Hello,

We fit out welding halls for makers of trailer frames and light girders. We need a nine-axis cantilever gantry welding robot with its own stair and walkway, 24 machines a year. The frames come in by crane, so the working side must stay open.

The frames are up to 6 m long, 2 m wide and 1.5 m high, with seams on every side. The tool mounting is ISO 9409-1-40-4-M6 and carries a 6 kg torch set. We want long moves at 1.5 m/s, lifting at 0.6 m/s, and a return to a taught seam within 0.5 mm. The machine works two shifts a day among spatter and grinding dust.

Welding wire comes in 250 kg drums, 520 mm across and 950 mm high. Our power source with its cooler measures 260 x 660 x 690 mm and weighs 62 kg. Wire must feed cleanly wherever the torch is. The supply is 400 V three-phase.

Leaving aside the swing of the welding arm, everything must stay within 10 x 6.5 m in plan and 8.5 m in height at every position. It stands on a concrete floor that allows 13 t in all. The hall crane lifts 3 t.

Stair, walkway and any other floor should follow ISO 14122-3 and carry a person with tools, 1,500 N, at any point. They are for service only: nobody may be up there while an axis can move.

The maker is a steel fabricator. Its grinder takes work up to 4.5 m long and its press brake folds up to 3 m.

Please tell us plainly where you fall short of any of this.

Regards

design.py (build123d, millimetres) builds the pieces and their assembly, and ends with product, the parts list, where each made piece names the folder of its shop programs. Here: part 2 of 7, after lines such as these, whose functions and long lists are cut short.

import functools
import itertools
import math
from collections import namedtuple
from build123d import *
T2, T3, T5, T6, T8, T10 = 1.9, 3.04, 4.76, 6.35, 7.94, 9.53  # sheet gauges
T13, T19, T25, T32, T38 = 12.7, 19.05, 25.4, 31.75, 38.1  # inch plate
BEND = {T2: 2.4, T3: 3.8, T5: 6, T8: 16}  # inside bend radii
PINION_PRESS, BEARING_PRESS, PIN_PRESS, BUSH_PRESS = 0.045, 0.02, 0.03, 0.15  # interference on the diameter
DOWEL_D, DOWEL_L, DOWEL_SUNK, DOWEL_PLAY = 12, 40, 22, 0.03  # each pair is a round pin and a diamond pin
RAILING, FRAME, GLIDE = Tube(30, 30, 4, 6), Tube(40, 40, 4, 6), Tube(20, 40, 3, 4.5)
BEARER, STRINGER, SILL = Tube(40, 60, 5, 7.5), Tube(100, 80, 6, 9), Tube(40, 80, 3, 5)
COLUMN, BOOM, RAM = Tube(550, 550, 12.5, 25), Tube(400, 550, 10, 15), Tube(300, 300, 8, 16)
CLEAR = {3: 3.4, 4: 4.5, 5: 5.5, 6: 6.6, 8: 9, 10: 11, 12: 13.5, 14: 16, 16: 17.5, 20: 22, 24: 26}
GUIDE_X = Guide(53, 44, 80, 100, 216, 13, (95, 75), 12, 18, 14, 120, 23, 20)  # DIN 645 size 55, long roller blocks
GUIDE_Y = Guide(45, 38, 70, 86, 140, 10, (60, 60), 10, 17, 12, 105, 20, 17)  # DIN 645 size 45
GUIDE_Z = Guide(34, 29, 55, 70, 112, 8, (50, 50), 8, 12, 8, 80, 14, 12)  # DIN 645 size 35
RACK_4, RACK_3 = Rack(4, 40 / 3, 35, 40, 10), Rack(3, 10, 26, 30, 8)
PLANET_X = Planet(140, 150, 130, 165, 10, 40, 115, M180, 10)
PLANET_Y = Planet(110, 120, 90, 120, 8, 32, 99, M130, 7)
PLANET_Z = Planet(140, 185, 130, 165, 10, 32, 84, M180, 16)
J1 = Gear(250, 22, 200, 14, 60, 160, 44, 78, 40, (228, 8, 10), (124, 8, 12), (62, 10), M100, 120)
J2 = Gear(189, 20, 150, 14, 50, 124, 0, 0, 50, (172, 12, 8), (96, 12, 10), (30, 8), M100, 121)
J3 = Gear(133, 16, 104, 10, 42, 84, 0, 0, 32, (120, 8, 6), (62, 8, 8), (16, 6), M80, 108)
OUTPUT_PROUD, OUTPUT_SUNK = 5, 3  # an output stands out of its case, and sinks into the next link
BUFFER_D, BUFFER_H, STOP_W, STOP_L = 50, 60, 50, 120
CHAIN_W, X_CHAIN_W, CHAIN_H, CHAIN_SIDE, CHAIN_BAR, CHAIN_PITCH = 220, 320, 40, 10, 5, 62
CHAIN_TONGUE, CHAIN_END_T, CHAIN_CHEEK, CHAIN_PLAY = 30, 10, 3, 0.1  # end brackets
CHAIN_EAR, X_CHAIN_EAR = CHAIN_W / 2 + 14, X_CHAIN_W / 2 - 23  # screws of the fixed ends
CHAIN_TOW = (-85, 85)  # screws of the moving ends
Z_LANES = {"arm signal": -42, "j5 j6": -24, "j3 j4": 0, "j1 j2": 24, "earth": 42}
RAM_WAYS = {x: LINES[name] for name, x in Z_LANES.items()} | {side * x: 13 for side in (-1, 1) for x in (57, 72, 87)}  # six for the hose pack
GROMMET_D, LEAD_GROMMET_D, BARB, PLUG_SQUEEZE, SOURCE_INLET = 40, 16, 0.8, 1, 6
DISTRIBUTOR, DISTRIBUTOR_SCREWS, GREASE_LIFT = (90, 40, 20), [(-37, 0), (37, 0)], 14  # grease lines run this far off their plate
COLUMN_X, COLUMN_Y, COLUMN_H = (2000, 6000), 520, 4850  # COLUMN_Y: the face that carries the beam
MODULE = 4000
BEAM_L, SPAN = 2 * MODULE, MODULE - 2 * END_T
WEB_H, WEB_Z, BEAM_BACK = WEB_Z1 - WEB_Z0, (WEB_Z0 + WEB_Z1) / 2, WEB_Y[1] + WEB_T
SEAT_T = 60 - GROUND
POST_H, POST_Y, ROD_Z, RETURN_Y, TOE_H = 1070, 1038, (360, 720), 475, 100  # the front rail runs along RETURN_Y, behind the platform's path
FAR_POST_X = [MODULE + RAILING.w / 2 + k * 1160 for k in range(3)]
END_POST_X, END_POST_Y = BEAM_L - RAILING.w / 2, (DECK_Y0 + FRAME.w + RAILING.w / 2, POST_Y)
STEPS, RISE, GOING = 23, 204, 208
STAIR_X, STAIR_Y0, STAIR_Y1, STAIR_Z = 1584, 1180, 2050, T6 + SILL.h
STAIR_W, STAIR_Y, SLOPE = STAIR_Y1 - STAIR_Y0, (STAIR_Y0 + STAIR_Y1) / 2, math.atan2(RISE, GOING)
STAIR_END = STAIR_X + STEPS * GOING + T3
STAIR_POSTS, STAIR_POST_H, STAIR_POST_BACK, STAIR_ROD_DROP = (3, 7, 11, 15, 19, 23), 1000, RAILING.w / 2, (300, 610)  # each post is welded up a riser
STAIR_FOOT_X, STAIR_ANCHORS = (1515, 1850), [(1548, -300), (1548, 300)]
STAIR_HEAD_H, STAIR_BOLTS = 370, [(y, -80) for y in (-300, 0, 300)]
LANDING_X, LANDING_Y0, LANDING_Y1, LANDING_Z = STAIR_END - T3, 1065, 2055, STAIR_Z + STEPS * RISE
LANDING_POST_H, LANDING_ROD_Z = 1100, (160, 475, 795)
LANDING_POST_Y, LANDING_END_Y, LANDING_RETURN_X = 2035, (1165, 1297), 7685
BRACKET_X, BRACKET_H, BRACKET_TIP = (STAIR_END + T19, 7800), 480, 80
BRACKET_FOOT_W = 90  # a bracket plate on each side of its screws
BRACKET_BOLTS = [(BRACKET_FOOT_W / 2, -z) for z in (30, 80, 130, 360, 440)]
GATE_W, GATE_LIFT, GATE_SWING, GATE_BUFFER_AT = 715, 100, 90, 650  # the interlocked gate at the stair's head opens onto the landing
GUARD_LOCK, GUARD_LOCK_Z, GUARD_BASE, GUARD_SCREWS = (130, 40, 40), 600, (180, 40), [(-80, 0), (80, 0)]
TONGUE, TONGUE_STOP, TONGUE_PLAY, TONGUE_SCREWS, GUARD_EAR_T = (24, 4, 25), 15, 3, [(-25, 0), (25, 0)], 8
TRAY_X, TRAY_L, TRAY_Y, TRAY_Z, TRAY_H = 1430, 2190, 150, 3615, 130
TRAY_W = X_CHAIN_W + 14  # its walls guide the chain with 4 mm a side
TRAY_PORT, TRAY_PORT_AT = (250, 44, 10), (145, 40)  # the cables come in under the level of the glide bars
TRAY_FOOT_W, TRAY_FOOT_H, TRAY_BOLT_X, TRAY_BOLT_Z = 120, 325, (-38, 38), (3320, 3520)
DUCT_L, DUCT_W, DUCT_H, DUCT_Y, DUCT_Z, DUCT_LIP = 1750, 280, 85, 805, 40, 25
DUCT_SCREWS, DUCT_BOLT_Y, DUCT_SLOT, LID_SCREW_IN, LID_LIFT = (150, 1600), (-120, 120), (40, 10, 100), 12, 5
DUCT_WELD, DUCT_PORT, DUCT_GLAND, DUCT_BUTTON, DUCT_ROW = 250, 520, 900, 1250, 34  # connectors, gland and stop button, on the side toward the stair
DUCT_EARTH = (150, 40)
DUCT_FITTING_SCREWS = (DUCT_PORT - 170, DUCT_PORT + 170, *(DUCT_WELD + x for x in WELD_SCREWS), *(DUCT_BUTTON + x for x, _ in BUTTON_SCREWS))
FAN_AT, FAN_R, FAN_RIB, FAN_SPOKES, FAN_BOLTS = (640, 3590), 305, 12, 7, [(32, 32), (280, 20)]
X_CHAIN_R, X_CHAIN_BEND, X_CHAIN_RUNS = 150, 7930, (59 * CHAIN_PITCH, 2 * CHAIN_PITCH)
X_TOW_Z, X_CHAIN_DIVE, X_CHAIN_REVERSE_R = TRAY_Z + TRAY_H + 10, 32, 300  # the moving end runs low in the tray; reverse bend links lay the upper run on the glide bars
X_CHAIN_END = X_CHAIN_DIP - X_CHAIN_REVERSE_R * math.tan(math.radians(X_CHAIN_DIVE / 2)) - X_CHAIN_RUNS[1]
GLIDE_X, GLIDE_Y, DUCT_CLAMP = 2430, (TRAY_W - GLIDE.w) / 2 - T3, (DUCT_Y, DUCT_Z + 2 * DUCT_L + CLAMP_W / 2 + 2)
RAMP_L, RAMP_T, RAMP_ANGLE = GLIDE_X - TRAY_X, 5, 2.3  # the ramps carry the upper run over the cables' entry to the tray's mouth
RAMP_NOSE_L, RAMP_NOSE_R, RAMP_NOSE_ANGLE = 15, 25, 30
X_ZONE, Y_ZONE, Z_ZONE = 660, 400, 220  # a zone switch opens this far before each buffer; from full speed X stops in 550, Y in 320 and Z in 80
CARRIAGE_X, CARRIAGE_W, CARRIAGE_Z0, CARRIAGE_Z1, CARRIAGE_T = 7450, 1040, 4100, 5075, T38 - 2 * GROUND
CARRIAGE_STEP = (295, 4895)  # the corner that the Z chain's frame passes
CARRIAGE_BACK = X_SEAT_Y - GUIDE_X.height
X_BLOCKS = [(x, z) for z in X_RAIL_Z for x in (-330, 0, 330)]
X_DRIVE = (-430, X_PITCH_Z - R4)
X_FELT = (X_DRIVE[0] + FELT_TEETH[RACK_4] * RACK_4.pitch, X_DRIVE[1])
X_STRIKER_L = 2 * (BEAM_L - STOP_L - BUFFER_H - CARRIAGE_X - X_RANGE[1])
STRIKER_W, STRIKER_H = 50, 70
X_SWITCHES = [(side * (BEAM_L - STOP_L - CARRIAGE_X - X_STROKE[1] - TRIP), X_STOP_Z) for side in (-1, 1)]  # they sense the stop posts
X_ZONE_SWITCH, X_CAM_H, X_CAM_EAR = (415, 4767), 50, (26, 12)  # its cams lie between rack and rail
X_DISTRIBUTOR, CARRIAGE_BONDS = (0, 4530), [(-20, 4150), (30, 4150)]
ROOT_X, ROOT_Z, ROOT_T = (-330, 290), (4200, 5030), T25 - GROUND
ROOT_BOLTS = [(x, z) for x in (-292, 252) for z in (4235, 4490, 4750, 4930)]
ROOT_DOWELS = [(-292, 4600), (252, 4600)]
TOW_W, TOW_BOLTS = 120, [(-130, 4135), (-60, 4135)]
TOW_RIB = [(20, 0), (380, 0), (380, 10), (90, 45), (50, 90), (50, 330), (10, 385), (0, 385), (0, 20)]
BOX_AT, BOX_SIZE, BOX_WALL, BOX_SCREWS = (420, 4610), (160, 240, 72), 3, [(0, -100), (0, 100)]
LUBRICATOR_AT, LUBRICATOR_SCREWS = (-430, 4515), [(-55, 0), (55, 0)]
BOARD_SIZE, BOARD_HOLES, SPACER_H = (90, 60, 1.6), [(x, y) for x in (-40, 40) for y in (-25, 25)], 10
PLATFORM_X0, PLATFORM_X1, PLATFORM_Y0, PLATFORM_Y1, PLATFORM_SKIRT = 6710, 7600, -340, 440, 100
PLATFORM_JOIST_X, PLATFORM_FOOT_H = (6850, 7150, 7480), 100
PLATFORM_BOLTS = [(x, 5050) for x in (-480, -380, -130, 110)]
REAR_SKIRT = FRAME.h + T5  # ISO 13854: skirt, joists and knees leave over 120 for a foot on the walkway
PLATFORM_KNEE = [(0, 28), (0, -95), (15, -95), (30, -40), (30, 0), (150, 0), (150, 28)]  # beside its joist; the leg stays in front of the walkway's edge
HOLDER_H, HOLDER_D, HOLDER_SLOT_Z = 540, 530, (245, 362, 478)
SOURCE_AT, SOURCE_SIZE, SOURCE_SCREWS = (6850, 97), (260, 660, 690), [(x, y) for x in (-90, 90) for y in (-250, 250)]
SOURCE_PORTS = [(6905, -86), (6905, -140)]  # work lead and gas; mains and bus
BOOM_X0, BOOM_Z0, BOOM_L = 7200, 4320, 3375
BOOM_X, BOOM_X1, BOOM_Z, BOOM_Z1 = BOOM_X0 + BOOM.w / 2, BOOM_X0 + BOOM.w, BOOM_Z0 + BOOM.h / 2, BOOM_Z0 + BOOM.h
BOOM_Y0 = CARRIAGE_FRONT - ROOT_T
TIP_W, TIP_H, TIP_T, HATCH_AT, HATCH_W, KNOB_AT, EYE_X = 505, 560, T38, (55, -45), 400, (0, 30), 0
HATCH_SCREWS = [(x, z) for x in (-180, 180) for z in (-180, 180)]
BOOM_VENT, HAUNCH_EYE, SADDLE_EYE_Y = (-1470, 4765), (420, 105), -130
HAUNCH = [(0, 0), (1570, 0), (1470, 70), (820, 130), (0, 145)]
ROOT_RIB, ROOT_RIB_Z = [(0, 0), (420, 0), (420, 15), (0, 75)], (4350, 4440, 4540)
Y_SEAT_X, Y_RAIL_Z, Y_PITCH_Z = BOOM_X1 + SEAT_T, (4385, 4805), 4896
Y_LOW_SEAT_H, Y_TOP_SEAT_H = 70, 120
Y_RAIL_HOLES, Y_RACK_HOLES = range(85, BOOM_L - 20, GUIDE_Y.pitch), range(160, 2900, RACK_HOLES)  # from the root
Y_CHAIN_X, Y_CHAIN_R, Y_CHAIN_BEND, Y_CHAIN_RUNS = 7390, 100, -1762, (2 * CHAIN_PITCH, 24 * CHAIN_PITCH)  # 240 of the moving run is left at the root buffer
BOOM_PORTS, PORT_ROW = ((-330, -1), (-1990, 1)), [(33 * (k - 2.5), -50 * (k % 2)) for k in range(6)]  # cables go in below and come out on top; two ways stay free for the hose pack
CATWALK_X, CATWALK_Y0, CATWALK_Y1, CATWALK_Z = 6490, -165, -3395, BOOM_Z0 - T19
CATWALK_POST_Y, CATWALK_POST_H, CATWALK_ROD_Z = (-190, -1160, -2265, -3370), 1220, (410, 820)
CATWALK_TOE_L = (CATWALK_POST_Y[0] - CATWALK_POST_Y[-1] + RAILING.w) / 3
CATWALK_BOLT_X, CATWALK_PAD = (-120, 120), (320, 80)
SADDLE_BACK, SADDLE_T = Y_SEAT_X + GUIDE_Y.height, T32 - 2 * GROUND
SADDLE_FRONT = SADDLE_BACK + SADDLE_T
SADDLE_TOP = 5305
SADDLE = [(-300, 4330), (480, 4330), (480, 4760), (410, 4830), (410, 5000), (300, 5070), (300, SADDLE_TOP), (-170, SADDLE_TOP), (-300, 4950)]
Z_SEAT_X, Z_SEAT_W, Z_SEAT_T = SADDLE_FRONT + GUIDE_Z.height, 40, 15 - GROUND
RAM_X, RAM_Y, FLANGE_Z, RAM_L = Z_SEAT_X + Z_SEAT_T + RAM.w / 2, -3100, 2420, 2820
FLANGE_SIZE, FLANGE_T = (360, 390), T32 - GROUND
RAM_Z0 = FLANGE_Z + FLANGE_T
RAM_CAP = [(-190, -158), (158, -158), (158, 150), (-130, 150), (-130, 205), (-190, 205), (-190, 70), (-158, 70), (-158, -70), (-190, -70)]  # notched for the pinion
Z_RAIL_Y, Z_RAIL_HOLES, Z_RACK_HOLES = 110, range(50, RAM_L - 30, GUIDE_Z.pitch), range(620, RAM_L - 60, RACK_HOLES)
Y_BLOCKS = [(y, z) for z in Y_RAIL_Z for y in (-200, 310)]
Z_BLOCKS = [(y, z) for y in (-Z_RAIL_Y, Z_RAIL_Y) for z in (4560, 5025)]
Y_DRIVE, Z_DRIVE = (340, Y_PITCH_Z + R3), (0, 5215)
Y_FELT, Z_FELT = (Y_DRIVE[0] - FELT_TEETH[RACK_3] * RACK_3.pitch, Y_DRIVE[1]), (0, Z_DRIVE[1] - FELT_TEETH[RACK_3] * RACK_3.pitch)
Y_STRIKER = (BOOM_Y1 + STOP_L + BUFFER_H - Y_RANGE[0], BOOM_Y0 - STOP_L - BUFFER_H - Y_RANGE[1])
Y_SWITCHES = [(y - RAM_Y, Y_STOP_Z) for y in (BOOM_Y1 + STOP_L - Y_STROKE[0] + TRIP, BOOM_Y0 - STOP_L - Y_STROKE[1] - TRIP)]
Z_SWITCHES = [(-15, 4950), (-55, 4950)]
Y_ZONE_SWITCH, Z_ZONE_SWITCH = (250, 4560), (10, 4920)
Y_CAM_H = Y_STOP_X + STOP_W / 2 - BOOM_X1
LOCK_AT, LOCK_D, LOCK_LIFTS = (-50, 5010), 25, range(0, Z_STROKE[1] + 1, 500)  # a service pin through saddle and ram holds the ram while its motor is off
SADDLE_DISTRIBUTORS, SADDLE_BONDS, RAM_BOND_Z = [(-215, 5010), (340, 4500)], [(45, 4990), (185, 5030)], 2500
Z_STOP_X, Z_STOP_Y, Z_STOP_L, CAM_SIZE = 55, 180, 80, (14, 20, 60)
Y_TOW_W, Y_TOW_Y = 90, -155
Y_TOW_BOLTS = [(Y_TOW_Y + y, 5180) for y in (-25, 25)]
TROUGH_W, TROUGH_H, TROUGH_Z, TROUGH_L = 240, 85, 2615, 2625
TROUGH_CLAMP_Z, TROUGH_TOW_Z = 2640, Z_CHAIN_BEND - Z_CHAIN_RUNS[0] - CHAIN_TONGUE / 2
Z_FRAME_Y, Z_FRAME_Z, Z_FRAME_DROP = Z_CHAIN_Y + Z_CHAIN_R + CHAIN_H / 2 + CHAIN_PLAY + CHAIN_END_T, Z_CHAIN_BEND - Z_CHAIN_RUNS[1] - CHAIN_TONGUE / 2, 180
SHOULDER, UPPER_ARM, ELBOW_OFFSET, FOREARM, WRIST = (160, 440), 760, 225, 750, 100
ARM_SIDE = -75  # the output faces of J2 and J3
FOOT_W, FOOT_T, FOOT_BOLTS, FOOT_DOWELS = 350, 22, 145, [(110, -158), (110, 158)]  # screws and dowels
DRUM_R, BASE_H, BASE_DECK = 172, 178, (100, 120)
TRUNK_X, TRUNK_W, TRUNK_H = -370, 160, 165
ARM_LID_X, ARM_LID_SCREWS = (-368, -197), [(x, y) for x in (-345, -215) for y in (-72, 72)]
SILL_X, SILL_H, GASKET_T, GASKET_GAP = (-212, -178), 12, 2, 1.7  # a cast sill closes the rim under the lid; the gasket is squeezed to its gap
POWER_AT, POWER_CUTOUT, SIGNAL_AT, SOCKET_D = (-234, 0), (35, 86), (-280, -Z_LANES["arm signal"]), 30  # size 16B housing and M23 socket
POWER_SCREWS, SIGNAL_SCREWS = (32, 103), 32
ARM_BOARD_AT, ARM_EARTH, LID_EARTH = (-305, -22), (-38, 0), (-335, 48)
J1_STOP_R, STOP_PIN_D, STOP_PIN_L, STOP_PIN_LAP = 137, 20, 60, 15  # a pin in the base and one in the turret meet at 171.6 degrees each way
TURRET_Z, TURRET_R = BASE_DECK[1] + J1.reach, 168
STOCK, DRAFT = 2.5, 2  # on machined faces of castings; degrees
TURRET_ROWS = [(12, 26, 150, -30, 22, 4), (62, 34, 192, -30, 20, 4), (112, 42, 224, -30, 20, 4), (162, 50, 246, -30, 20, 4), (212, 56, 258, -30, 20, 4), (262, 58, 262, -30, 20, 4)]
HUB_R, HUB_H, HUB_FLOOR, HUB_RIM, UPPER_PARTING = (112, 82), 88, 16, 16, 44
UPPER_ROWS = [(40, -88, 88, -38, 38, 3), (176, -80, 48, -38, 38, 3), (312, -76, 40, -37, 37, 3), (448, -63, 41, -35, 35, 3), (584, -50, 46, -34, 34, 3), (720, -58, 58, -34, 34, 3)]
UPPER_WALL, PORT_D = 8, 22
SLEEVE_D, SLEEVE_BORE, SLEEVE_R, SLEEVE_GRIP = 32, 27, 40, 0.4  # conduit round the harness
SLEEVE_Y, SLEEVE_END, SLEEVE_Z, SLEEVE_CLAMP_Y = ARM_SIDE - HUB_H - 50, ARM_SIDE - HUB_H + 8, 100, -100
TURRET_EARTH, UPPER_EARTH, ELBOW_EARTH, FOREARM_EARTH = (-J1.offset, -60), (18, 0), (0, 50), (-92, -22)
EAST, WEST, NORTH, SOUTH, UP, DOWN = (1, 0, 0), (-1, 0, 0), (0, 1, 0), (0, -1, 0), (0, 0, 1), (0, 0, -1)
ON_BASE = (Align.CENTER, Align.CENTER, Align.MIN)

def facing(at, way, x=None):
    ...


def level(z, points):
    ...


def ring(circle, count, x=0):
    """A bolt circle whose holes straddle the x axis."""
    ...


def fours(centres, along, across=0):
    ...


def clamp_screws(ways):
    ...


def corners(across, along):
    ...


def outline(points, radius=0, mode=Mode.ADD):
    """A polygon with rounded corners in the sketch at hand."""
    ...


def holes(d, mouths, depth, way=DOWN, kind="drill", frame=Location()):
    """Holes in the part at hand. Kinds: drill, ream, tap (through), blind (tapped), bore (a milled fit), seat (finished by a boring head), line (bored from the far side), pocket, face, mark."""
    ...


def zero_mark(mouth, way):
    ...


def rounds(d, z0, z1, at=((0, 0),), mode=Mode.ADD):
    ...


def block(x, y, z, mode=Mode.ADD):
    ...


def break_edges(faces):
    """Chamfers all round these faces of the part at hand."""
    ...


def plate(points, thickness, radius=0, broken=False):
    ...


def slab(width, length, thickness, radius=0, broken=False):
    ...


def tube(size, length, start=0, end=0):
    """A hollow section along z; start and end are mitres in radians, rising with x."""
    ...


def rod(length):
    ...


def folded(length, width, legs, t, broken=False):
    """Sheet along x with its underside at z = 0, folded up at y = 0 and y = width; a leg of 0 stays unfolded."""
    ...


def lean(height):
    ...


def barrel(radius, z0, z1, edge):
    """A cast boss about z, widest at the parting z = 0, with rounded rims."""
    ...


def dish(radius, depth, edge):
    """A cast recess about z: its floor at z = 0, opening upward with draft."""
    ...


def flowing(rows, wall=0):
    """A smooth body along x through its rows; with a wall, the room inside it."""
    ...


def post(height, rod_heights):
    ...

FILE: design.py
def make_return_rod():
    return rod(POST_Y - RETURN_Y - RAILING.w)


def make_end_handrail():
    return tube(RAILING, END_POST_Y[1] - END_POST_Y[0] + RAILING.w)


def make_end_rod():
    return rod(END_POST_Y[1] - END_POST_Y[0] + RAILING.w)


def make_front_handrail():
    return tube(RAILING, MODULE - RAILING.w)


def make_front_rod():
    return rod(MODULE - RAILING.w)


def toe_board(length):
    return plate(corners((0, length), (0, TOE_H)), T5, broken=True)


def make_long_toe_board():
    return toe_board(FAR_POST_X[-1] - FAR_POST_X[0] + RAILING.w)


def make_short_toe_board():
    """Fills the rest of the first module."""
    return toe_board(MODULE - (FAR_POST_X[-1] - FAR_POST_X[0] + RAILING.w))


def make_end_toe_board():
    return toe_board(POST_Y - RETURN_Y + RAILING.w)


# ---------------------------------------------------------------- landing
LANDING_POST_X = [BRACKET_X[0] + 5 + k * (END_POST_X - BRACKET_X[0] - 5) / 2 for k in range(3)]


def make_landing_bracket():
    reach = LANDING_Y1 - BEAM_BACK - T13
    with BuildPart() as part:
        with BuildSketch():
            outline([(0, 0), (0, -BRACKET_H), (reach / 3, -2 * BRACKET_TIP), (reach, -BRACKET_TIP), (reach, 0)])
            with Locations(*[(STAIR_Y + y - BEAM_BACK - T13, z + FRAME.h) for y, z in STAIR_BOLTS]):
                Circle(CLEAR[12] / 2, mode=Mode.SUBTRACT)
        extrude(amount=T10)
        break_edges(part.faces().filter_by(Plane.XY))
    return part.part


def make_bracket_foot():
    with BuildPart() as part:
        add(plate(corners((0, BRACKET_FOOT_W), (-BRACKET_H, 0)), T13))
        holes(CLEAR[12], level(T13, BRACKET_BOLTS), T13)
    return part.part


def make_landing_joist():
    return tube(FRAME, BEAM_L - BRACKET_X[0])


def make_landing_trimmer():
    return tube(FRAME, (LANDING_Y1 - LANDING_Y0 - 3 * FRAME.w) / 2)  # between the joists, under the inner posts


def make_landing_plate():
    return plate(corners((0, BEAM_L - LANDING_X), (0, LANDING_Y1 - LANDING_Y0)), T5, broken=True)


def make_landing_post():
    return post(LANDING_POST_H, LANDING_ROD_Z)


def make_landing_handrail():
    return tube(RAILING, END_POST_X - LANDING_POST_X[0] + RAILING.w)


def make_landing_rod():
    return rod(END_POST_X - LANDING_POST_X[0] + RAILING.w)


def make_landing_end_handrail():
    return tube(RAILING, LANDING_POST_Y - LANDING_END_Y[0])


def make_landing_end_rod():
    return rod(LANDING_POST_Y - LANDING_END_Y[0])


def make_landing_return():
    return tube(RAILING, END_POST_X - LANDING_RETURN_X)


def make_landing_return_rod():
    return rod(END_POST_X - LANDING_RETURN_X)


def make_landing_toe_board():
    return toe_board(END_POST_X - LANDING_POST_X[0] + RAILING.w)


def make_landing_end_toe_board():
    return toe_board(LANDING_POST_Y + RAILING.w / 2 - LANDING_Y0)


def make_gate_stile():
    """Both stiles are drilled alike, so that either takes the lock's tongue."""
    with BuildPart() as part:
        add(post(LANDING_POST_H - GATE_LIFT, [z - GATE_LIFT for z in LANDING_ROD_Z]))
        holes(5, [(0, -RAILING.h / 2, GUARD_LOCK_Z - GATE_LIFT + z) for z, _ in TONGUE_SCREWS], RAILING.wall, NORTH, "tap")
    return part.part


def make_gate_rail():
    with BuildPart() as part:
        add(tube(RAILING, GATE_W))
        holes(5, [(RAILING.w / 2, 0, GATE_BUFFER_AT)], RAILING.wall, WEST, "tap")
    return part.part


def make_gate_rod():
    return rod(GATE_W)


def make_lock_pad():
    with BuildPart() as part:
        add(slab(*GUARD_BASE, T10, 5))
        holes(5, level(T10, GUARD_SCREWS), T10, kind="tap")
    return part.part


# ---------------------------------------------------------------- stair
CLIMB, ABOVE = Vector(math.cos(SLOPE), 0, math.sin(SLOPE)), Vector(-math.sin(SLOPE), 0, math.cos(SLOPE))
HEEL = BEND[T3] + T3  # each step lies on the stringers with the outside of its fold
UNDER_HEEL = Vector(STAIR_X + GOING + T3 - HEEL, 0, STAIR_Z + HEEL) - ABOVE * (HEEL + STRINGER.w / 2)
STRINGER_START = UNDER_HEEL - CLIMB * ((UNDER_HEEL.Z - T6) / CLIMB.Z)
STRINGER_L = [share * (STAIR_END - STRINGER_START.X) / CLIMB.X for share in (0.25, 0.75)]  # spliced where the moment is low
FIRST_POST_H = STAIR_POST_H + STAIR_Z + HEEL - RISE - T6
HANDRAIL_START = Vector(STAIR_X - STAIR_POST_BACK, 0, T6 + FIRST_POST_H) - CLIMB * (RAILING.w / 2 / CLIMB.X) + ABOVE * (RAILING.w / 2)
HANDRAIL_L = (STEPS * GOING + RAILING.w) / CLIMB.X / 2  # spliced half way


def make_step():
    return folded(STAIR_W, GOING + T3, (0, RISE), T3, broken=True)


def make_stair_foot():
    with BuildPart() as part:
        with BuildSketch():
            outline(corners([x - STAIR_X for x in STAIR_FOOT_X], (-STAIR_W / 2, STAIR_W / 2)), 5)
            with Locations(*[(x - STAIR_X, y) for x, y in STAIR_ANCHORS]):
                Circle(CLEAR[12] / 2, mode=Mode.SUBTRACT)
        extrude(amount=T6)
        break_edges(part.faces().filter_by(Plane.XY))
    return part.part


def make_stair_sill():
    return tube(SILL, STAIR_W)


def make_lower_stringer():
    return tube(STRINGER, STRINGER_L[0], start=SLOPE - math.pi / 2)


def make_upper_stringer():
    return tube(STRINGER, STRINGER_L[1], end=SLOPE)


def make_stair_head():
    with BuildPart() as part:
        add(plate(corners((-STAIR_W / 2, STAIR_W / 2), (-STAIR_HEAD_H, -10)), T19, 5, broken=True))
        holes(12, level(T19, STAIR_BOLTS), T19, kind="tap")
    return part.part


def make_stair_post():
    return tube(RAILING, STAIR_POST_H, end=SLOPE)


def make_first_post():
    return tube(RAILING, FIRST_POST_H, end=SLOPE)


def make_stair_handrail():
    return tube(RAILING, HANDRAIL_L)


def make_stair_rod():
    return rod(HANDRAIL_L)


# ---------------------------------------------------------------- chain tray and column duct
X_CHAIN_BOLT = X_CHAIN_BEND - X_CHAIN_RUNS[0] - CHAIN_TONGUE / 2


def make_tray():
    with BuildPart() as part:
        add(folded(TRAY_L, TRAY_W, (TRAY_H, TRAY_H), T3, broken=True))
        holes(CLEAR[6], [((X_CHAIN_BOLT - TRAY_X) % TRAY_L, TRAY_W / 2 + y, T3) for y in (-X_CHAIN_EAR, X_CHAIN_EAR)], T3)
    return part.part


def make_entry_tray():
    with BuildPart() as part:
        add(folded(TRAY_L, TRAY_W, (TRAY_H, TRAY_H), T3, broken=True))
        with BuildSketch(Plane.XZ.offset(-TRAY_W)):
            with Locations(TRAY_PORT_AT):
                RectangleRounded(*TRAY_PORT)
        extrude(amount=T3, mode=Mode.SUBTRACT)
    return part.part


def make_glide_bar():
    """Carries the chain's upper run beyond its fixed end."""
    return tube(GLIDE, X_CHAIN_BEND - X_CHAIN_RUNS[0] - CHAIN_TONGUE - 5 - GLIDE_X)


def make_glide_ramp():
    """Flat bar along -x with its top at z = 0; its nose is bent down as a lead-in."""
    with BuildPart() as part:
        with BuildLine(Plane.XZ) as spine:
            Line((0, -RAMP_T / 2), (-RAMP_L, -RAMP_T / 2))
            bend = CenterArc((-RAMP_L, -RAMP_T / 2 - RAMP_NOSE_R), RAMP_NOSE_R, 90, RAMP_NOSE_ANGLE)
            Line(bend @ 1, bend @ 1 + (bend % 1) * RAMP_NOSE_L)
        with BuildSketch(Plane.YZ):
            Rectangle(GLIDE.w, RAMP_T, align=(Align.CENTER, Align.MAX))
        sweep(path=spine.line)
    return part.part


def make_tray_arm():
    return tube(BEARER, COLUMN_Y - T10 - TRAY_Y - 10)


def make_tray_foot():
    with BuildPart() as part:
        with BuildSketch():
            outline(corners((-TRAY_FOOT_W / 2, TRAY_FOOT_W / 2), (-TRAY_FOOT_H, 15)), 8)
            with Locations(*[(x, z - TRAY_Z) for x in TRAY_BOLT_X for z in TRAY_BOLT_Z]):
                Circle(CLEAR[10] / 2, mode=Mode.SUBTRACT)
        extrude(amount=T10)
        break_edges(part.faces().filter_by(Plane.XY))
    return part.part


def make_upper_duct():
    length, width, pitch = DUCT_SLOT
    with BuildPart() as part:
        add(folded(DUCT_L, DUCT_W, (DUCT_H, DUCT_H), T2, broken=True))
        with BuildSketch(Plane.XZ):
            with Locations((DUCT_L / 2, 48)), GridLocations(pitch, 0, DUCT_L // pitch, 1):
                SlotOverall(length, width)  # for cable ties
        extrude(amount=-T2, mode=Mode.SUBTRACT)
        rounds(CLEAR[8], 0, T2, [(s, DUCT_W / 2 + y) for s in DUCT_SCREWS for y in DUCT_BOLT_Y], Mode.SUBTRACT)
        with BuildSketch(Plane.XZ):
            with Locations(*[(s, DUCT_H - LID_SCREW_IN) for s in DUCT_SCREWS]):
                Circle(1.6)
        extrude(amount=-DUCT_W, mode=Mode.SUBTRACT)
    return part.part


def make_lower_duct():
    with BuildPart() as part:
        add(make_upper_duct())
        with BuildSketch(Plane.XZ.offset(-DUCT_W)):
            with Locations((DUCT_PORT, DUCT_ROW)):
                RectangleRounded(300, 36, 3)
            with Locations(*[(s, DUCT_ROW) for s in DUCT_FITTING_SCREWS]):
                Circle(1.6)
            with Locations((DUCT_BUTTON, DUCT_ROW)):
                Circle(10)
            with Locations((DUCT_WELD, DUCT_ROW)):
                RectangleRounded(90, 36, 3)
            with Locations((DUCT_GLAND, DUCT_ROW)):
                Circle(LEAD_GROMMET_D / 2)
        extrude(amount=T2, mode=Mode.SUBTRACT)
        rounds(CLEAR[6], 0, T2, [(DUCT_EARTH[0], DUCT_W / 2 + DUCT_EARTH[1])], Mode.SUBTRACT)
    return part.part


def make_cable_fan():
    with BuildPart() as part:
        with BuildSketch():
            Circle(FAN_R)
            Circle(FAN_R - FAN_RIB, mode=Mode.SUBTRACT)
            Circle(FAN_R / 4)
            with PolarLocations(FAN_R / 2, FAN_SPOKES, 0, 90, endpoint=True):
                Rectangle(FAN_R - FAN_RIB, FAN_RIB)
            with Locations(FAN_BOLTS[1]):
                Rectangle(36, 36)
            outline(corners((-FAN_RIB / 2, FAN_R + 1), (-FAN_RIB / 2, FAN_R + 1)), mode=Mode.INTERSECT)
            with Locations(*FAN_BOLTS):
                Circle(CLEAR[8] / 2, mode=Mode.SUBTRACT)
        extrude(amount=T3)
        break_edges(part.faces().filter_by(Plane.XY))
    return part.part


def make_duct_lid():
    with BuildPart() as part:
        add(folded(DUCT_L, DUCT_W + 2 * T2, (DUCT_LIP, DUCT_LIP), T2, broken=True))
        with BuildSketch(Plane.XZ):
            with Locations(*[(s, LID_SCREW_IN + LID_LIFT) for s in DUCT_SCREWS]):
                Circle(2.4)
        extrude(amount=-DUCT_W - 2 * T2, mode=Mode.SUBTRACT)
    return part.part


# ---------------------------------------------------------------- carriage and platform: sketched in x and height, about the beam's middle
def sunk(points, z):
    return [(x, height - WEB_Z, z) for x, height in points]


def gearbox_holes(planet, centre):
    return [(centre[0] + x, centre[1] + y) for x, y in ring(planet.pcd, 4)]


def distributor_holes(centre):
    return [(centre[0] + x, centre[1] + y) for x, y in DISTRIBUTOR_SCREWS]


def make_carriage_plate():
    half, t, (step_x, step_z) = CARRIAGE_W / 2, CARRIAGE_T, CARRIAGE_STEP
    rim = [(-half, CARRIAGE_Z0), (half, CARRIAGE_Z0), (half, step_z), (step_x, step_z), (step_x, CARRIAGE_Z1), (-half, CARRIAGE_Z1)]
    small = [(at[0] + x, at[1] + z) for at, screws in ((BOX_AT, BOX_SCREWS), (LUBRICATOR_AT, LUBRICATOR_SCREWS)) for x, z in screws]
    with BuildPart() as part:
        add(plate(sunk(rim, 0), t, 15, broken=True))
        holes(PLANET_X.pilot, sunk([X_DRIVE], t), t, kind="bore")  # at the centre distance, with no adjusting plate
        holes(20, sunk(fours(X_BLOCKS, *GUIDE_X.holes), t), 13, kind="pocket")
        holes(CLEAR[12], sunk(fours(X_BLOCKS, *GUIDE_X.holes), t - 13), t - 13)
        holes(CLEAR[PLANET_X.m], sunk(gearbox_holes(PLANET_X, X_DRIVE), t), t)
        holes(20, sunk(ROOT_BOLTS, t), t, kind="tap")
        holes(DOWEL_D, sunk(ROOT_DOWELS, t), t, kind="ream")
        holes(18, sunk([*X_SWITCHES, X_ZONE_SWITCH], t), t, kind="tap")
        holes(12, sunk([X_FELT], t), t, kind="tap")
        holes(12, sunk(TOW_BOLTS + PLATFORM_BOLTS, 0), 24, UP, "blind")
        holes(6, sunk(small + CARRIAGE_BONDS, t), 14, kind="blind")
        holes(6, sunk(distributor_holes(X_DISTRIBUTOR), 0), 14, UP, "blind")
    return part.part


def make_x_striker():
    return slab(STRIKER_H, STRIKER_W, X_STRIKER_L)


def make_x_tow_arm():
    reach = TRAY_Y + (TRAY_W + CHAIN_W) / 2 - CARRIAGE_BACK
    with BuildPart() as part:
        add(folded(TOW_W, reach, (0, TOW_BOLTS[0][1] + 25 - X_TOW_Z), T8, broken=True))
        with BuildSketch(Plane.XZ.offset(-reach)):
            with Locations(*[(TOW_BOLTS[1][0] + 25 - x, z - X_TOW_Z) for x, z in TOW_BOLTS]):
                Circle(CLEAR[12] / 2)
        extrude(amount=T8, mode=Mode.SUBTRACT)
        holes(CLEAR[6], [(CARRIAGE_X + TOW_BOLTS[1][0] + 25 - X_CHAIN_END + CHAIN_TONGUE / 2, CHAIN_W / 2 + y, T8) for y in CHAIN_TOW], T8)
    return part.part


def make_x_tow_rib():
    return plate(TOW_RIB, T8, 4)


def make_platform_foot():
    with BuildPart() as part:
        with BuildSketch():
            outline(corners((PLATFORM_JOIST_X[0] - 40 - CARRIAGE_X, PLATFORM_X1 - CARRIAGE_X), (-PLATFORM_FOOT_H, 0)), 3)
            with Locations(*[(x, z - CARRIAGE_Z1) for x, z in PLATFORM_BOLTS]):
                Circle(CLEAR[12] / 2, mode=Mode.SUBTRACT)
        extrude(amount=T10)
    return part.part


def make_platform_joist():
    return tube(FRAME, PLATFORM_Y1 - PLATFORM_Y0 - 30)


def make_platform_knee():
    return plate(PLATFORM_KNEE, T8, 4)


def make_platform_deck():
    """Folded with its skirts up, and fitted upside down."""
    with BuildPart() as part:
        add(folded(PLATFORM_X1 - PLATFORM_X0, PLATFORM_Y1 - PLATFORM_Y0, (REAR_SKIRT, PLATFORM_SKIRT), T5, broken=True))
        rounds(CLEAR[8], 0, T5, [(SOURCE_AT[0] + x - PLATFORM_X0, PLATFORM_Y1 - SOURCE_AT[1] - y) for x, y in SOURCE_SCREWS], Mode.SUBTRACT)
        rounds(GROMMET_D, 0, T5, [(x - PLATFORM_X0, PLATFORM_Y1 - y) for x, y in SOURCE_PORTS], Mode.SUBTRACT)
    return part.part


# Windows of the drum holder: degrees from the seam to the first edge, degrees wide, lower edge, height
HOLDER_WINDOWS = [(a, 38, z - 25, 50) for a in (38, 218) for z in HOLDER_SLOT_Z] + [(a, 9, 200, 290) for a in (92, 112, 132, 272, 292, 312)]
HOLDER_ARC = 359.8

def make_drum_holder():
    with BuildPart() as part:
        with BuildSketch(Plane.XZ):
            outline(corners((HOLDER_D / 2, HOLDER_D / 2 + T3), (0, HOLDER_H)))
        revolve(axis=Axis.Z, revolution_arc=HOLDER_ARC)
        for angle, arc, z, height in HOLDER_WINDOWS:
            with BuildSketch(Plane.XZ.rotated((0, 0, angle))):
                outline(corners((HOLDER_D / 2 - 5, HOLDER_D / 2 + 10), (z, z + height)))
            revolve(axis=Axis.Z, revolution_arc=arc, mode=Mode.SUBTRACT)
        break_edges(part.faces().filter_by(GeomType.PLANE))
    return part.part


# ---------------------------------------------------------------- boom and catwalk: bars run along z from the root
Y_CHAIN_BOLT = Y_CHAIN_BEND - Y_CHAIN_RUNS[0] - CHAIN_TONGUE / 2


def make_boom_tube():
    with BuildPart() as part:
        add(tube(BOOM, BOOM_L))
        holes(6, [(Y_CHAIN_X + x - BOOM_X, BOOM.h / 2, BOOM_Y0 - Y_CHAIN_BOLT) for x in (-CHAIN_EAR, CHAIN_EAR)], BOOM.wall, SOUTH, "tap")
        for y, side in BOOM_PORTS:
            holes(GROMMET_D, [(Y_CHAIN_X + x - BOOM_X, side * BOOM.h / 2, BOOM_Y0 - y - dy) for x, dy in PORT_ROW], BOOM.wall, (0, -side, 0))
        holes(20, [(-BOOM.w / 2, BOOM_VENT[1] - BOOM_Z, BOOM_Y0 - BOOM_VENT[0])], BOOM.wall, EAST)
    return part.part


def make_root_flange():
    with BuildPart() as part:
        add(plate(sunk(corners(ROOT_X, ROOT_Z), 0), ROOT_T, 15, broken=True))
        holes(CLEAR[20], sunk(ROOT_BOLTS, ROOT_T), ROOT_T)
        holes(DOWEL_D + DOWEL_PLAY, sunk(ROOT_DOWELS, ROOT_T), ROOT_T, kind="ream")
        holes(CLEAR[12], sunk([X_FELT], ROOT_T), ROOT_T)  # for the grease line
    return part.part


def make_boom_tip():
    with BuildPart() as part:
        with BuildSketch():
            outline(corners((-BOOM.w / 2 - 3, TIP_W - BOOM.w / 2 - 3), (-TIP_H / 2, TIP_H / 2)), 10)
            with Locations((HATCH_AT[0] - 15, HATCH_AT[1])):
                RectangleRounded(260, 300, 40, mode=Mode.SUBTRACT)  # hand hole
        extrude(amount=TIP_T)
        break_edges(part.faces().filter_by(Plane.XY))
        holes(6, [(HATCH_AT[0] + x, HATCH_AT[1] + z, TIP_T) for x, z in HATCH_SCREWS], 12, kind="blind")
        holes(16, [(EYE_X, TIP_H / 2, TIP_T / 2)], 32, SOUTH, "blind")
    return part.part


def make_boom_hatch():
    with BuildPart() as part:
        with BuildSketch():
            RectangleRounded(HATCH_W, HATCH_W, 10)
            with Locations(*HATCH_SCREWS):
                Circle(CLEAR[6] / 2, mode=Mode.SUBTRACT)
            with Locations(KNOB_AT):
                Circle(CLEAR[8] / 2, mode=Mode.SUBTRACT)
        extrude(amount=T5)
        break_edges(part.faces().filter_by(Plane.XY))
    return part.part


def make_haunch():
    with BuildPart() as part:
        add(plate(HAUNCH, T13, broken=True))
        holes(CLEAR[16], [(*HAUNCH_EYE, T13)], T13)
    return part.part


def make_y_zone_cam():
    return slab(Y_CAM_H, Y_ZONE, T13)


def make_root_rib():
    return plate(ROOT_RIB, T13)


def make_y_lower_seat():
    with BuildPart() as part:
        Box(SEAT_T, Y_LOW_SEAT_H, BOOM_L, align=ON_BASE)
        holes(GUIDE_Y.rail_m, [(SEAT_T / 2, 0, s) for s in Y_RAIL_HOLES], 24, WEST, "blind")
    return part.part


Y_TOP_SEAT_Z = Y_RAIL_Z[1] + (Y_TOP_SEAT_H - Y_LOW_SEAT_H) / 2


def make_y_upper_seat():
    with BuildPart() as part:
        Box(SEAT_T, Y_TOP_SEAT_H, BOOM_L, align=ON_BASE)
        holes(GUIDE_Y.rail_m, [(SEAT_T / 2, Y_RAIL_Z[1] - Y_TOP_SEAT_Z, s) for s in Y_RAIL_HOLES], 24, WEST, "blind")
        holes(RACK_3.m, [(SEAT_T / 2, Y_PITCH_Z - rack_line(RACK_3) - Y_TOP_SEAT_Z, s) for s in Y_RACK_HOLES], 18, WEST, "blind")
    return part.part


def make_catwalk_pad():
    with BuildPart() as part:
        add(slab(*CATWALK_PAD, T19, 8))
        holes(12, [(x, 0, T19) for x in CATWALK_BOLT_X], T19, kind="tap")
    return part.part


def make_catwalk_bearer():
    along = [BOOM_X + x - CATWALK_X for x in CATWALK_BOLT_X]
    with BuildPart() as part:
        add(tube(BEARER, along[1] + 40))
        holes(CLEAR[12], [(0, BEARER.h / 2, s) for s in along], BEARER.wall, SOUTH)
        holes(20, [(0, -BEARER.h / 2, s) for s in along], BEARER.wall, NORTH)
    return part.part


def make_catwalk_plate():
    return plate(corners((0, BOOM_X0 - 5 - CATWALK_X), (0, (CATWALK_Y0 - CATWALK_Y1) / 2)), T8, broken=True)


def make_catwalk_post():
    return post(CATWALK_POST_H, CATWALK_ROD_Z)


def make_catwalk_handrail():
    return tube(RAILING, CATWALK_POST_Y[0] - CATWALK_POST_Y[-1] + RAILING.w)


def make_catwalk_end_rail():
    return tube(RAILING, BOOM_X0 - 10 - CATWALK_X - 5 - RAILING.w)


def make_catwalk_rod():
    return rod(CATWALK_POST_Y[0] - CATWALK_POST_Y[-1] + RAILING.w)


def make_catwalk_end_rod():
    return rod(BOOM_X0 - 10 - CATWALK_X - 5 - RAILING.w)


def make_catwalk_toe_board():
    return toe_board(CATWALK_TOE_L)


def make_catwalk_end_toe_board():
    return toe_board(BOOM_X0 - 10 - CATWALK_X - 5 - RAILING.w / 2)


def make_catwalk_short_edge():
    return tube(FRAME, CATWALK_POST_Y[0] - CATWALK_POST_Y[1] - BEARER.w)


def make_catwalk_long_edge():
    return tube(FRAME, CATWALK_POST_Y[1] - CATWALK_POST_Y[2] - BEARER.w)


# ---------------------------------------------------------------- saddle and ram
def make_saddle_plate():
    t = SADDLE_T
    with BuildPart() as part:
        add(plate(sunk(SADDLE, 0), t, 15, broken=True))
        for planet, centre in ((PLANET_Y, Y_DRIVE), (PLANET_Z, Z_DRIVE)):
            holes(planet.pilot, sunk([centre], t), t, kind="bore")
            holes(CLEAR[planet.m], sunk(gearbox_holes(planet, centre), t), t)
        for guide, centres in ((GUIDE_Y, Y_BLOCKS), (GUIDE_Z, Z_BLOCKS)):
            holes(CLEAR[guide.block_m], sunk(fours(centres, *guide.holes), t), t)
        holes(18, sunk([*Y_SWITCHES, *Z_SWITCHES, Y_ZONE_SWITCH, Z_ZONE_SWITCH], t), t, kind="tap")
        holes(12, sunk([Y_FELT, Z_FELT], t), t, kind="tap")
        holes(8, sunk(Y_TOW_BOLTS, 0), 18, UP, "blind")
        holes(6, sunk(distributor_holes(SADDLE_DISTRIBUTORS[0]) + SADDLE_BONDS, 0), 14, UP, "blind")
        holes(6, sunk(distributor_holes(SADDLE_DISTRIBUTORS[1]), t), 14, kind="blind")
        holes(LOCK_D, sunk([LOCK_AT], t), t)
        holes(16, sunk([(SADDLE_EYE_Y, SADDLE_TOP)], t / 2), 32, SOUTH, "blind")
    return part.part


def make_y_striker():
    return slab(STRIKER_H + 20, STRIKER_W, Y_STRIKER[1] - Y_STRIKER[0])


def make_z_stop():
    with BuildPart() as part:
        Box(STOP_W, STOP_W, Z_STOP_L, align=ON_BASE)
        holes(12, [(0, STOP_W / 2, Z_STOP_X)], 25, SOUTH, "blind")
    return part.part


Y_TOW_Z = BOOM_Z1 + 2 * Y_CHAIN_R + CHAIN_H + CHAIN_PLAY + CHAIN_END_T


def make_y_tow_arm():
    reach, edge = SADDLE_BACK - Y_CHAIN_X + CHAIN_W / 2, Y_TOW_Y + Y_TOW_W / 2
    with BuildPart() as part:
        add(folded(Y_TOW_W, reach, (0, Y_TOW_BOLTS[0][1] + 18 - Y_TOW_Z), T8, broken=True))
        with BuildSketch(Plane.XZ.offset(-reach)):
            with Locations(*[(edge - y, z - Y_TOW_Z) for y, z in Y_TOW_BOLTS]):
                Circle(CLEAR[8] / 2)
        extrude(amount=T8, mode=Mode.SUBTRACT)
        holes(CLEAR[6], [(RAM_Y + edge - Y_CHAIN_BEND + Y_CHAIN_RUNS[1] + CHAIN_TONGUE / 2, CHAIN_W / 2 + y, T8) for y in CHAIN_TOW], T8)
    return part.part


def make_chain_outrigger():
    return tube(RAILING, Z_FRAME_Y + RAILING.w - RAM_Y - Z_STOP_Y - STOP_W / 2 - 5)


CROSSBAR_X = SADDLE_FRONT + RAILING.w


def make_chain_crossbar():
    with BuildPart() as part:
        Box(RAILING.w, RAILING.h, RAM_X + CHAIN_EAR + 50 - CROSSBAR_X, align=ON_BASE)
        holes(6, [(-RAILING.w / 2, 0, RAM_X + x - CROSSBAR_X) for x in CHAIN_TOW], 16, EAST, "blind")
    return part.part


def make_cable_stirrup():
    """Guards the cables where they rise into the Z chain."""
    with BuildPart() as part:
        with BuildSketch():
            outline(corners((-CHAIN_W / 2, CHAIN_W / 2), (-Z_FRAME_DROP, 0)), 3)
            outline(corners((25 - CHAIN_W / 2, CHAIN_W / 2 - 25), (25 - Z_FRAME_DROP, 20)), 6, Mode.SUBTRACT)
        extrude(amount=T8)
    return part.part


TROUGH_HOLES = [(x, TROUGH_TOW_Z) for x in CHAIN_TOW]


def make_ram_tube():
    with BuildPart() as part:
        add(tube(RAM, RAM_L))
        holes(8, [(0, RAM.h / 2, 100)], RAM.wall, SOUTH)  # vent
        holes(6, [(x, RAM.h / 2, z - RAM_Z0) for x, z in [*TROUGH_HOLES, (Z_LANES["earth"], RAM_BOND_Z)]], RAM.wall, SOUTH, "tap")
        holes(LOCK_D, [(-RAM.w / 2, LOCK_AT[0], LOCK_AT[1] - lift - RAM_Z0) for lift in LOCK_LIFTS], RAM.wall, EAST)
    return part.part


def make_ram_flange():
    with BuildPart() as part:
        add(slab(*FLANGE_SIZE, FLANGE_T, 10, broken=True))
        holes(16, level(0, fours([(0, 0)], 2 * FOOT_BOLTS)), FLANGE_T, UP, "tap")
        holes(DOWEL_D, [(-y, -x, 0) for x, y in FOOT_DOWELS], FLANGE_T, UP, "ream")
    return part.part


def make_ram_cap():
    return plate(RAM_CAP, T19, 8, broken=True)


def z_seat(m, heights):
    with BuildPart() as part:
        Box(Z_SEAT_T, Z_SEAT_W, RAM_L, align=ON_BASE)
        holes(m, [(-Z_SEAT_T / 2, 0, z) for z in heights], Z_SEAT_T, EAST, "tap")
    return part.part


def make_z_rail_seat():
    return z_seat(GUIDE_Z.rail_m, Z_RAIL_HOLES)


def make_z_rack_seat():
    return z_seat(RACK_3.m, Z_RACK_HOLES)


def make_switch_cam():
    return slab(*CAM_SIZE)


def make_z_zone_cam():
    return slab(CAM_SIZE[0], CAM_SIZE[0], Z_ZONE)


def make_ram_trough():
    with BuildPart() as part:
        add(folded(TROUGH_L, TROUGH_W, (TROUGH_H, TROUGH_H), T3, broken=True))
        rounds(CLEAR[6], 0, T3, [(z - TROUGH_Z, TROUGH_W / 2 + x) for x, z in TROUGH_HOLES], Mode.SUBTRACT)
    return part.part


def make_clamp_bridge():
    """Spans the trough's lower end and carries the cable clamp."""
    with BuildPart() as part:
        add(slab(TROUGH_W, 40, T5))
        rounds(CLEAR[6], 0, T5, clamp_screws(RAM_WAYS), Mode.SUBTRACT)
    return part.part


# ---------------------------------------------------------------- arm: each casting as it leaves the sand, then its machining
# The pattern maker's fillets where two bodies of a casting meet are left out
ACROSS = Location(Plane.XZ)  # a body whose parting is the plane y = 0


def gear_seat(gear, frame):
    """The register and threads for a reducer's case, and behind it the pilot and threads for its motor."""
    motor, (circle, count, m) = gear.motor, gear.case
    holes(gear.spigot, [(0, 0, 0)], gear.sunk + 1, kind="bore", frame=frame)
    holes(m, level(0, ring(circle, count)), 2 * m + 2, kind="blind", frame=frame)
    if gear.offset:
        holes(motor.pilot, [(gear.offset, 0, -gear.wall)], motor.pilot_h + 1, UP, "bore", frame)
        holes(motor.shaft + 14, [(gear.offset, 0, motor.pilot_h + 1 - gear.wall)], gear.wall - gear.sunk - motor.pilot_h - 1, UP, "pocket", frame)
    else:  # a coaxial pilot is bored through from the register's side, in the same clamping
        holes(motor.pilot, [(0, 0, -gear.sunk - 1)], gear.wall - gear.sunk, kind="seat", frame=frame)
    holes(motor.m, level(-gear.wall, ring(motor.pcd, 4, gear.offset)), 2 * motor.m + 1, UP, "blind", frame)
    if gear.hollow:
        holes(gear.hollow, [(0, 0, -gear.sunk - 1)], gear.wall - gear.sunk + 6, kind="pocket", frame=frame)


def output_seat(gear, frame, floor, sunk=OUTPUT_SUNK):
    """The pilot, pin hole and screw holes for a reducer's output, whose face lies at the frame's origin."""
    circle, count, m = gear.output
    holes(gear.out, [(0, 0, -sunk)], sunk, UP, "bore", frame)
    holes(CLEAR[m], level(0, ring(circle, count)), floor, UP, frame=frame)
    holes(gear.pin[1] + DOWEL_PLAY, [(-gear.pin[0], 0, 0)], floor + 2, UP, "ream", frame)


def roofed(radius, x0, x1):
    """A round cast flange along x whose end faces fall away from the parting y = 0."""
    with BuildPart() as part:
        with BuildSketch(Plane.YZ.offset(x0 - 10)):
            Circle(radius)
        extrude(amount=x1 - x0 + 20)
        with BuildSketch():
            r = radius + 1
            outline([(x0, -r), (x1, -r), (x1 + lean(r) * 0.6, 0), (x1, r), (x0, r), (x0 - lean(r) * 0.6, 0)])
        extrude(amount=r, both=True, mode=Mode.INTERSECT)
    return part.part


def trunk(x0, x1, width, height, corner, edge):
    """A cast box that stands on the base's parting."""
    with BuildPart() as part:
        with BuildSketch(Plane.XY.offset(-STOCK)):
            outline(corners((x0, x1), (-width / 2, width / 2)), corner)
        extrude(amount=height + STOCK, taper=DRAFT)
        fillet(part.edges().group_by(Axis.Z)[-1], edge)
    return part.part


def arm_base_skin():
    with BuildPart() as part:
        add(trunk(-FOOT_W / 2, FOOT_W / 2, FOOT_W, FOOT_T + 1, 25, 3))
        add(facing((0, 0, BASE_H), DOWN) * dish(DRUM_R - lean(BASE_H), BASE_H, 5))
        add(trunk(TRUNK_X, -100, TRUNK_W, TRUNK_H, 32, 22))
        add(Pos(0, 0, BASE_DECK[1] + OUTPUT_SUNK) * dish(DRUM_R - 20, BASE_H, 8), mode=Mode.SUBTRACT)
    return part.part


def arm_base_core():
    """The rooms in the drum and in the trunk, and the cable tunnel between them."""
    with BuildPart() as part:
        add(facing((0, 0, BASE_DECK[0] - STOCK), DOWN) * dish(DRUM_R - 16, BASE_DECK[0], 8))
        add(trunk(TRUNK_X + 14, -DRUM_R - 8, TRUNK_W - 30, TRUNK_H - 12, 20, 10))
        add(trunk(-230, -100, 100, 80, 15, 8))
        block(SILL_X, (-TRUNK_W / 2, TRUNK_W / 2), (-STOCK, SILL_H), Mode.SUBTRACT)
    return part.part


def make_arm_base():
    with BuildPart() as part:
        add(arm_base_skin())
        add(arm_base_core(), mode=Mode.SUBTRACT)
        split(bisect_by=Plane.XY, keep=Keep.TOP)
        holes(J1.output[0] + 26, [(0, 0, BASE_DECK[0] - STOCK)], STOCK, UP, "pocket")
        output_seat(J1, facing((0, 0, BASE_DECK[1]), DOWN, WEST), BASE_DECK[1] - BASE_DECK[0])
        holes(J1.hollow, [(0, 0, BASE_DECK[1])], BASE_DECK[1] - BASE_DECK[0] + 1, kind="pocket")
        holes(CLEAR[16], level(0, fours([(0, 0)], 2 * FOOT_BOLTS)), FOOT_T + 1, UP)
        holes(DOWEL_D + DOWEL_PLAY, level(0, FOOT_DOWELS), FOOT_T + 1, UP, "ream")
        holes(5, level(0, ARM_LID_SCREWS), 12, UP, "blind")
        holes(6, [(*ARM_EARTH, BASE_DECK[0])], 12, UP, "blind")
        holes(STOP_PIN_D - PIN_PRESS, [(0, -J1_STOP_R, BASE_DECK[1] + 5)], BASE_DECK[1] - BASE_DECK[0] + 8, kind="ream")
        zero_mark((0, DRUM_R - 5.5, BASE_H - 10), SOUTH)
    return part.part


SOCKET_SCREWS = fours([POWER_AT], *POWER_SCREWS) + fours([SIGNAL_AT], SIGNAL_SCREWS)


def make_base_lid():
    with BuildPart() as part:
        with BuildSketch():
            outline(corners(ARM_LID_X, (-TRUNK_W / 2, TRUNK_W / 2)), 15)
            with Locations(*ARM_LID_SCREWS):
                Circle(CLEAR[5] / 2, mode=Mode.SUBTRACT)
            with Locations(POWER_AT):
                RectangleRounded(*POWER_CUTOUT, 3, mode=Mode.SUBTRACT)
            with Locations(SIGNAL_AT):
                Circle(SOCKET_D / 2 + 0.25, mode=Mode.SUBTRACT)
        extrude(amount=T5)
        holes(3, [(ARM_BOARD_AT[0] + x, ARM_BOARD_AT[1] + y, T5) for x, y in BOARD_HOLES] + level(T5, SOCKET_SCREWS), T5, kind="tap")
        holes(6, [(*LID_EARTH, T5)], T5, kind="tap")
    return part.part


def make_lid_gasket():
    with BuildPart() as part:
        with BuildSketch():
            outline(corners(ARM_LID_X, (-TRUNK_W / 2, TRUNK_W / 2)), 15)
            outline(corners((TRUNK_X + 14, SILL_X[0]), (15 - TRUNK_W / 2, TRUNK_W / 2 - 15)), 12, Mode.SUBTRACT)
            with Locations(*ARM_LID_SCREWS):
                Circle(CLEAR[5] / 2, mode=Mode.SUBTRACT)
        extrude(amount=GASKET_T)
    return part.part


J1_SEAT = facing((0, 0, 0), DOWN, WEST)
J2_SEAT = facing((SHOULDER[0], ARM_SIDE + J2.reach, SHOULDER[1] - TURRET_Z), SOUTH, UP)
SLEEVE_WAY = {0: SLEEVE_D - SLEEVE_GRIP}


def turret_casting():
    top, edge, centre = J1.wall + 2, TURRET_R + 1, (SHOULDER[0], 0, SHOULDER[1] - TURRET_Z)
    with BuildPart() as part:
        with BuildSketch(Plane.XZ) as disc:
            outline([(0, -10), (TURRET_R, -10), (TURRET_R, 24), (TURRET_R - 40, top + 10), (0, top + 10)])
            fillet([v for v in disc.vertices() if abs(v.Y - 24) < 1], 20)
        revolve(axis=Axis.Z)
        with BuildSketch(Plane.YZ):
            outline([(-edge, -STOCK), (0, -STOCK - lean(edge) * 0.6), (edge, -STOCK), (edge, top - 1), (0, top - 1 + lean(edge) * 0.6), (-edge, top - 1)])
        extrude(amount=edge, both=True, mode=Mode.INTERSECT)
        add(facing((0, 0, 0), NORTH, UP) * flowing(TURRET_ROWS))
        add(facing(centre, NORTH, UP) * barrel(HUB_R[0] + 4, ARM_SIDE + 6, J2_SEAT.position.Y + J2.wall + STOCK, 8))
        add(J2_SEAT * Pos(0, 0, STOCK) * dish(J2.od / 2 + 6, 60, 3), mode=Mode.SUBTRACT)
        add(J2_SEAT * Pos(0, 0, STOCK - J2.sunk - 1) * dish(J2.spigot / 2 - 5, 30, 4), mode=Mode.SUBTRACT)
    return part.part


def make_turret():
    with BuildPart() as part:
        add(turret_casting())
        holes(2 * TURRET_R + 4, [(0, 0, -7)], 7, UP, "face")
        holes(144, [(-J1.offset, 0, J1.wall + 6)], 6, kind="pocket")
        gear_seat(J1, J1_SEAT)
        holes(6, [(*TURRET_EARTH, J1.wall)], 12, kind="blind")
        holes(J2.od + 3, [(0, 0, STOCK + 1)], STOCK + 1, kind="pocket", frame=J2_SEAT)
        holes(144, [(0, 0, -J2.wall - STOCK - 1)], STOCK + 1, UP, "pocket", J2_SEAT)
        gear_seat(J2, J2_SEAT)
        holes(STOP_PIN_D - PIN_PRESS, [(0, J1_STOP_R, 0)], J1.wall + 4, UP, "ream")
        holes(80, [(0, SLEEVE_CLAMP_Y, J1.wall + 6)], 6, kind="pocket")
        holes(6, [(x, SLEEVE_CLAMP_Y, J1.wall) for x, _ in clamp_screws(SLEEVE_WAY)], 19, kind="blind")
        zero_mark((0, TURRET_R, 8), SOUTH)
        zero_mark((SHOULDER[0] + HUB_R[0] + 2.5, ARM_SIDE + 18, SHOULDER[1] - TURRET_Z), WEST)
    return part.part


HUBS = list(zip((0, UPPER_ARM), HUB_R, (J2, J3)))


def upper_arm_skin():
    with BuildPart() as part:
        with Locations((0, 0, UPPER_PARTING)):
            add(flowing(UPPER_ROWS))
            for x, radius, _ in HUBS:
                add(Pos(x, 0, 0) * Rot(0, 0, 90) * barrel(radius, -UPPER_PARTING - OUTPUT_SUNK - STOCK, HUB_H + STOCK - UPPER_PARTING, 6))
    return part.part


def upper_arm_core():
    """The shank's room and both hub cups; the cups' mouths are its prints."""
    with BuildPart() as part:
        add(Pos(0, 0, UPPER_PARTING) * flowing([(x, y0, y1, below + 6 * (x in (40, 720)), above, n) for x, y0, y1, below, above, n in UPPER_ROWS], UPPER_WALL))
        for x, radius, _ in HUBS:
            add(Pos(x, 0, UPPER_PARTING) * Rot(0, 0, 90) * barrel(radius - HUB_RIM, HUB_FLOOR + STOCK - UPPER_PARTING, HUB_H + 35 - UPPER_PARTING, 5))
    return part.part
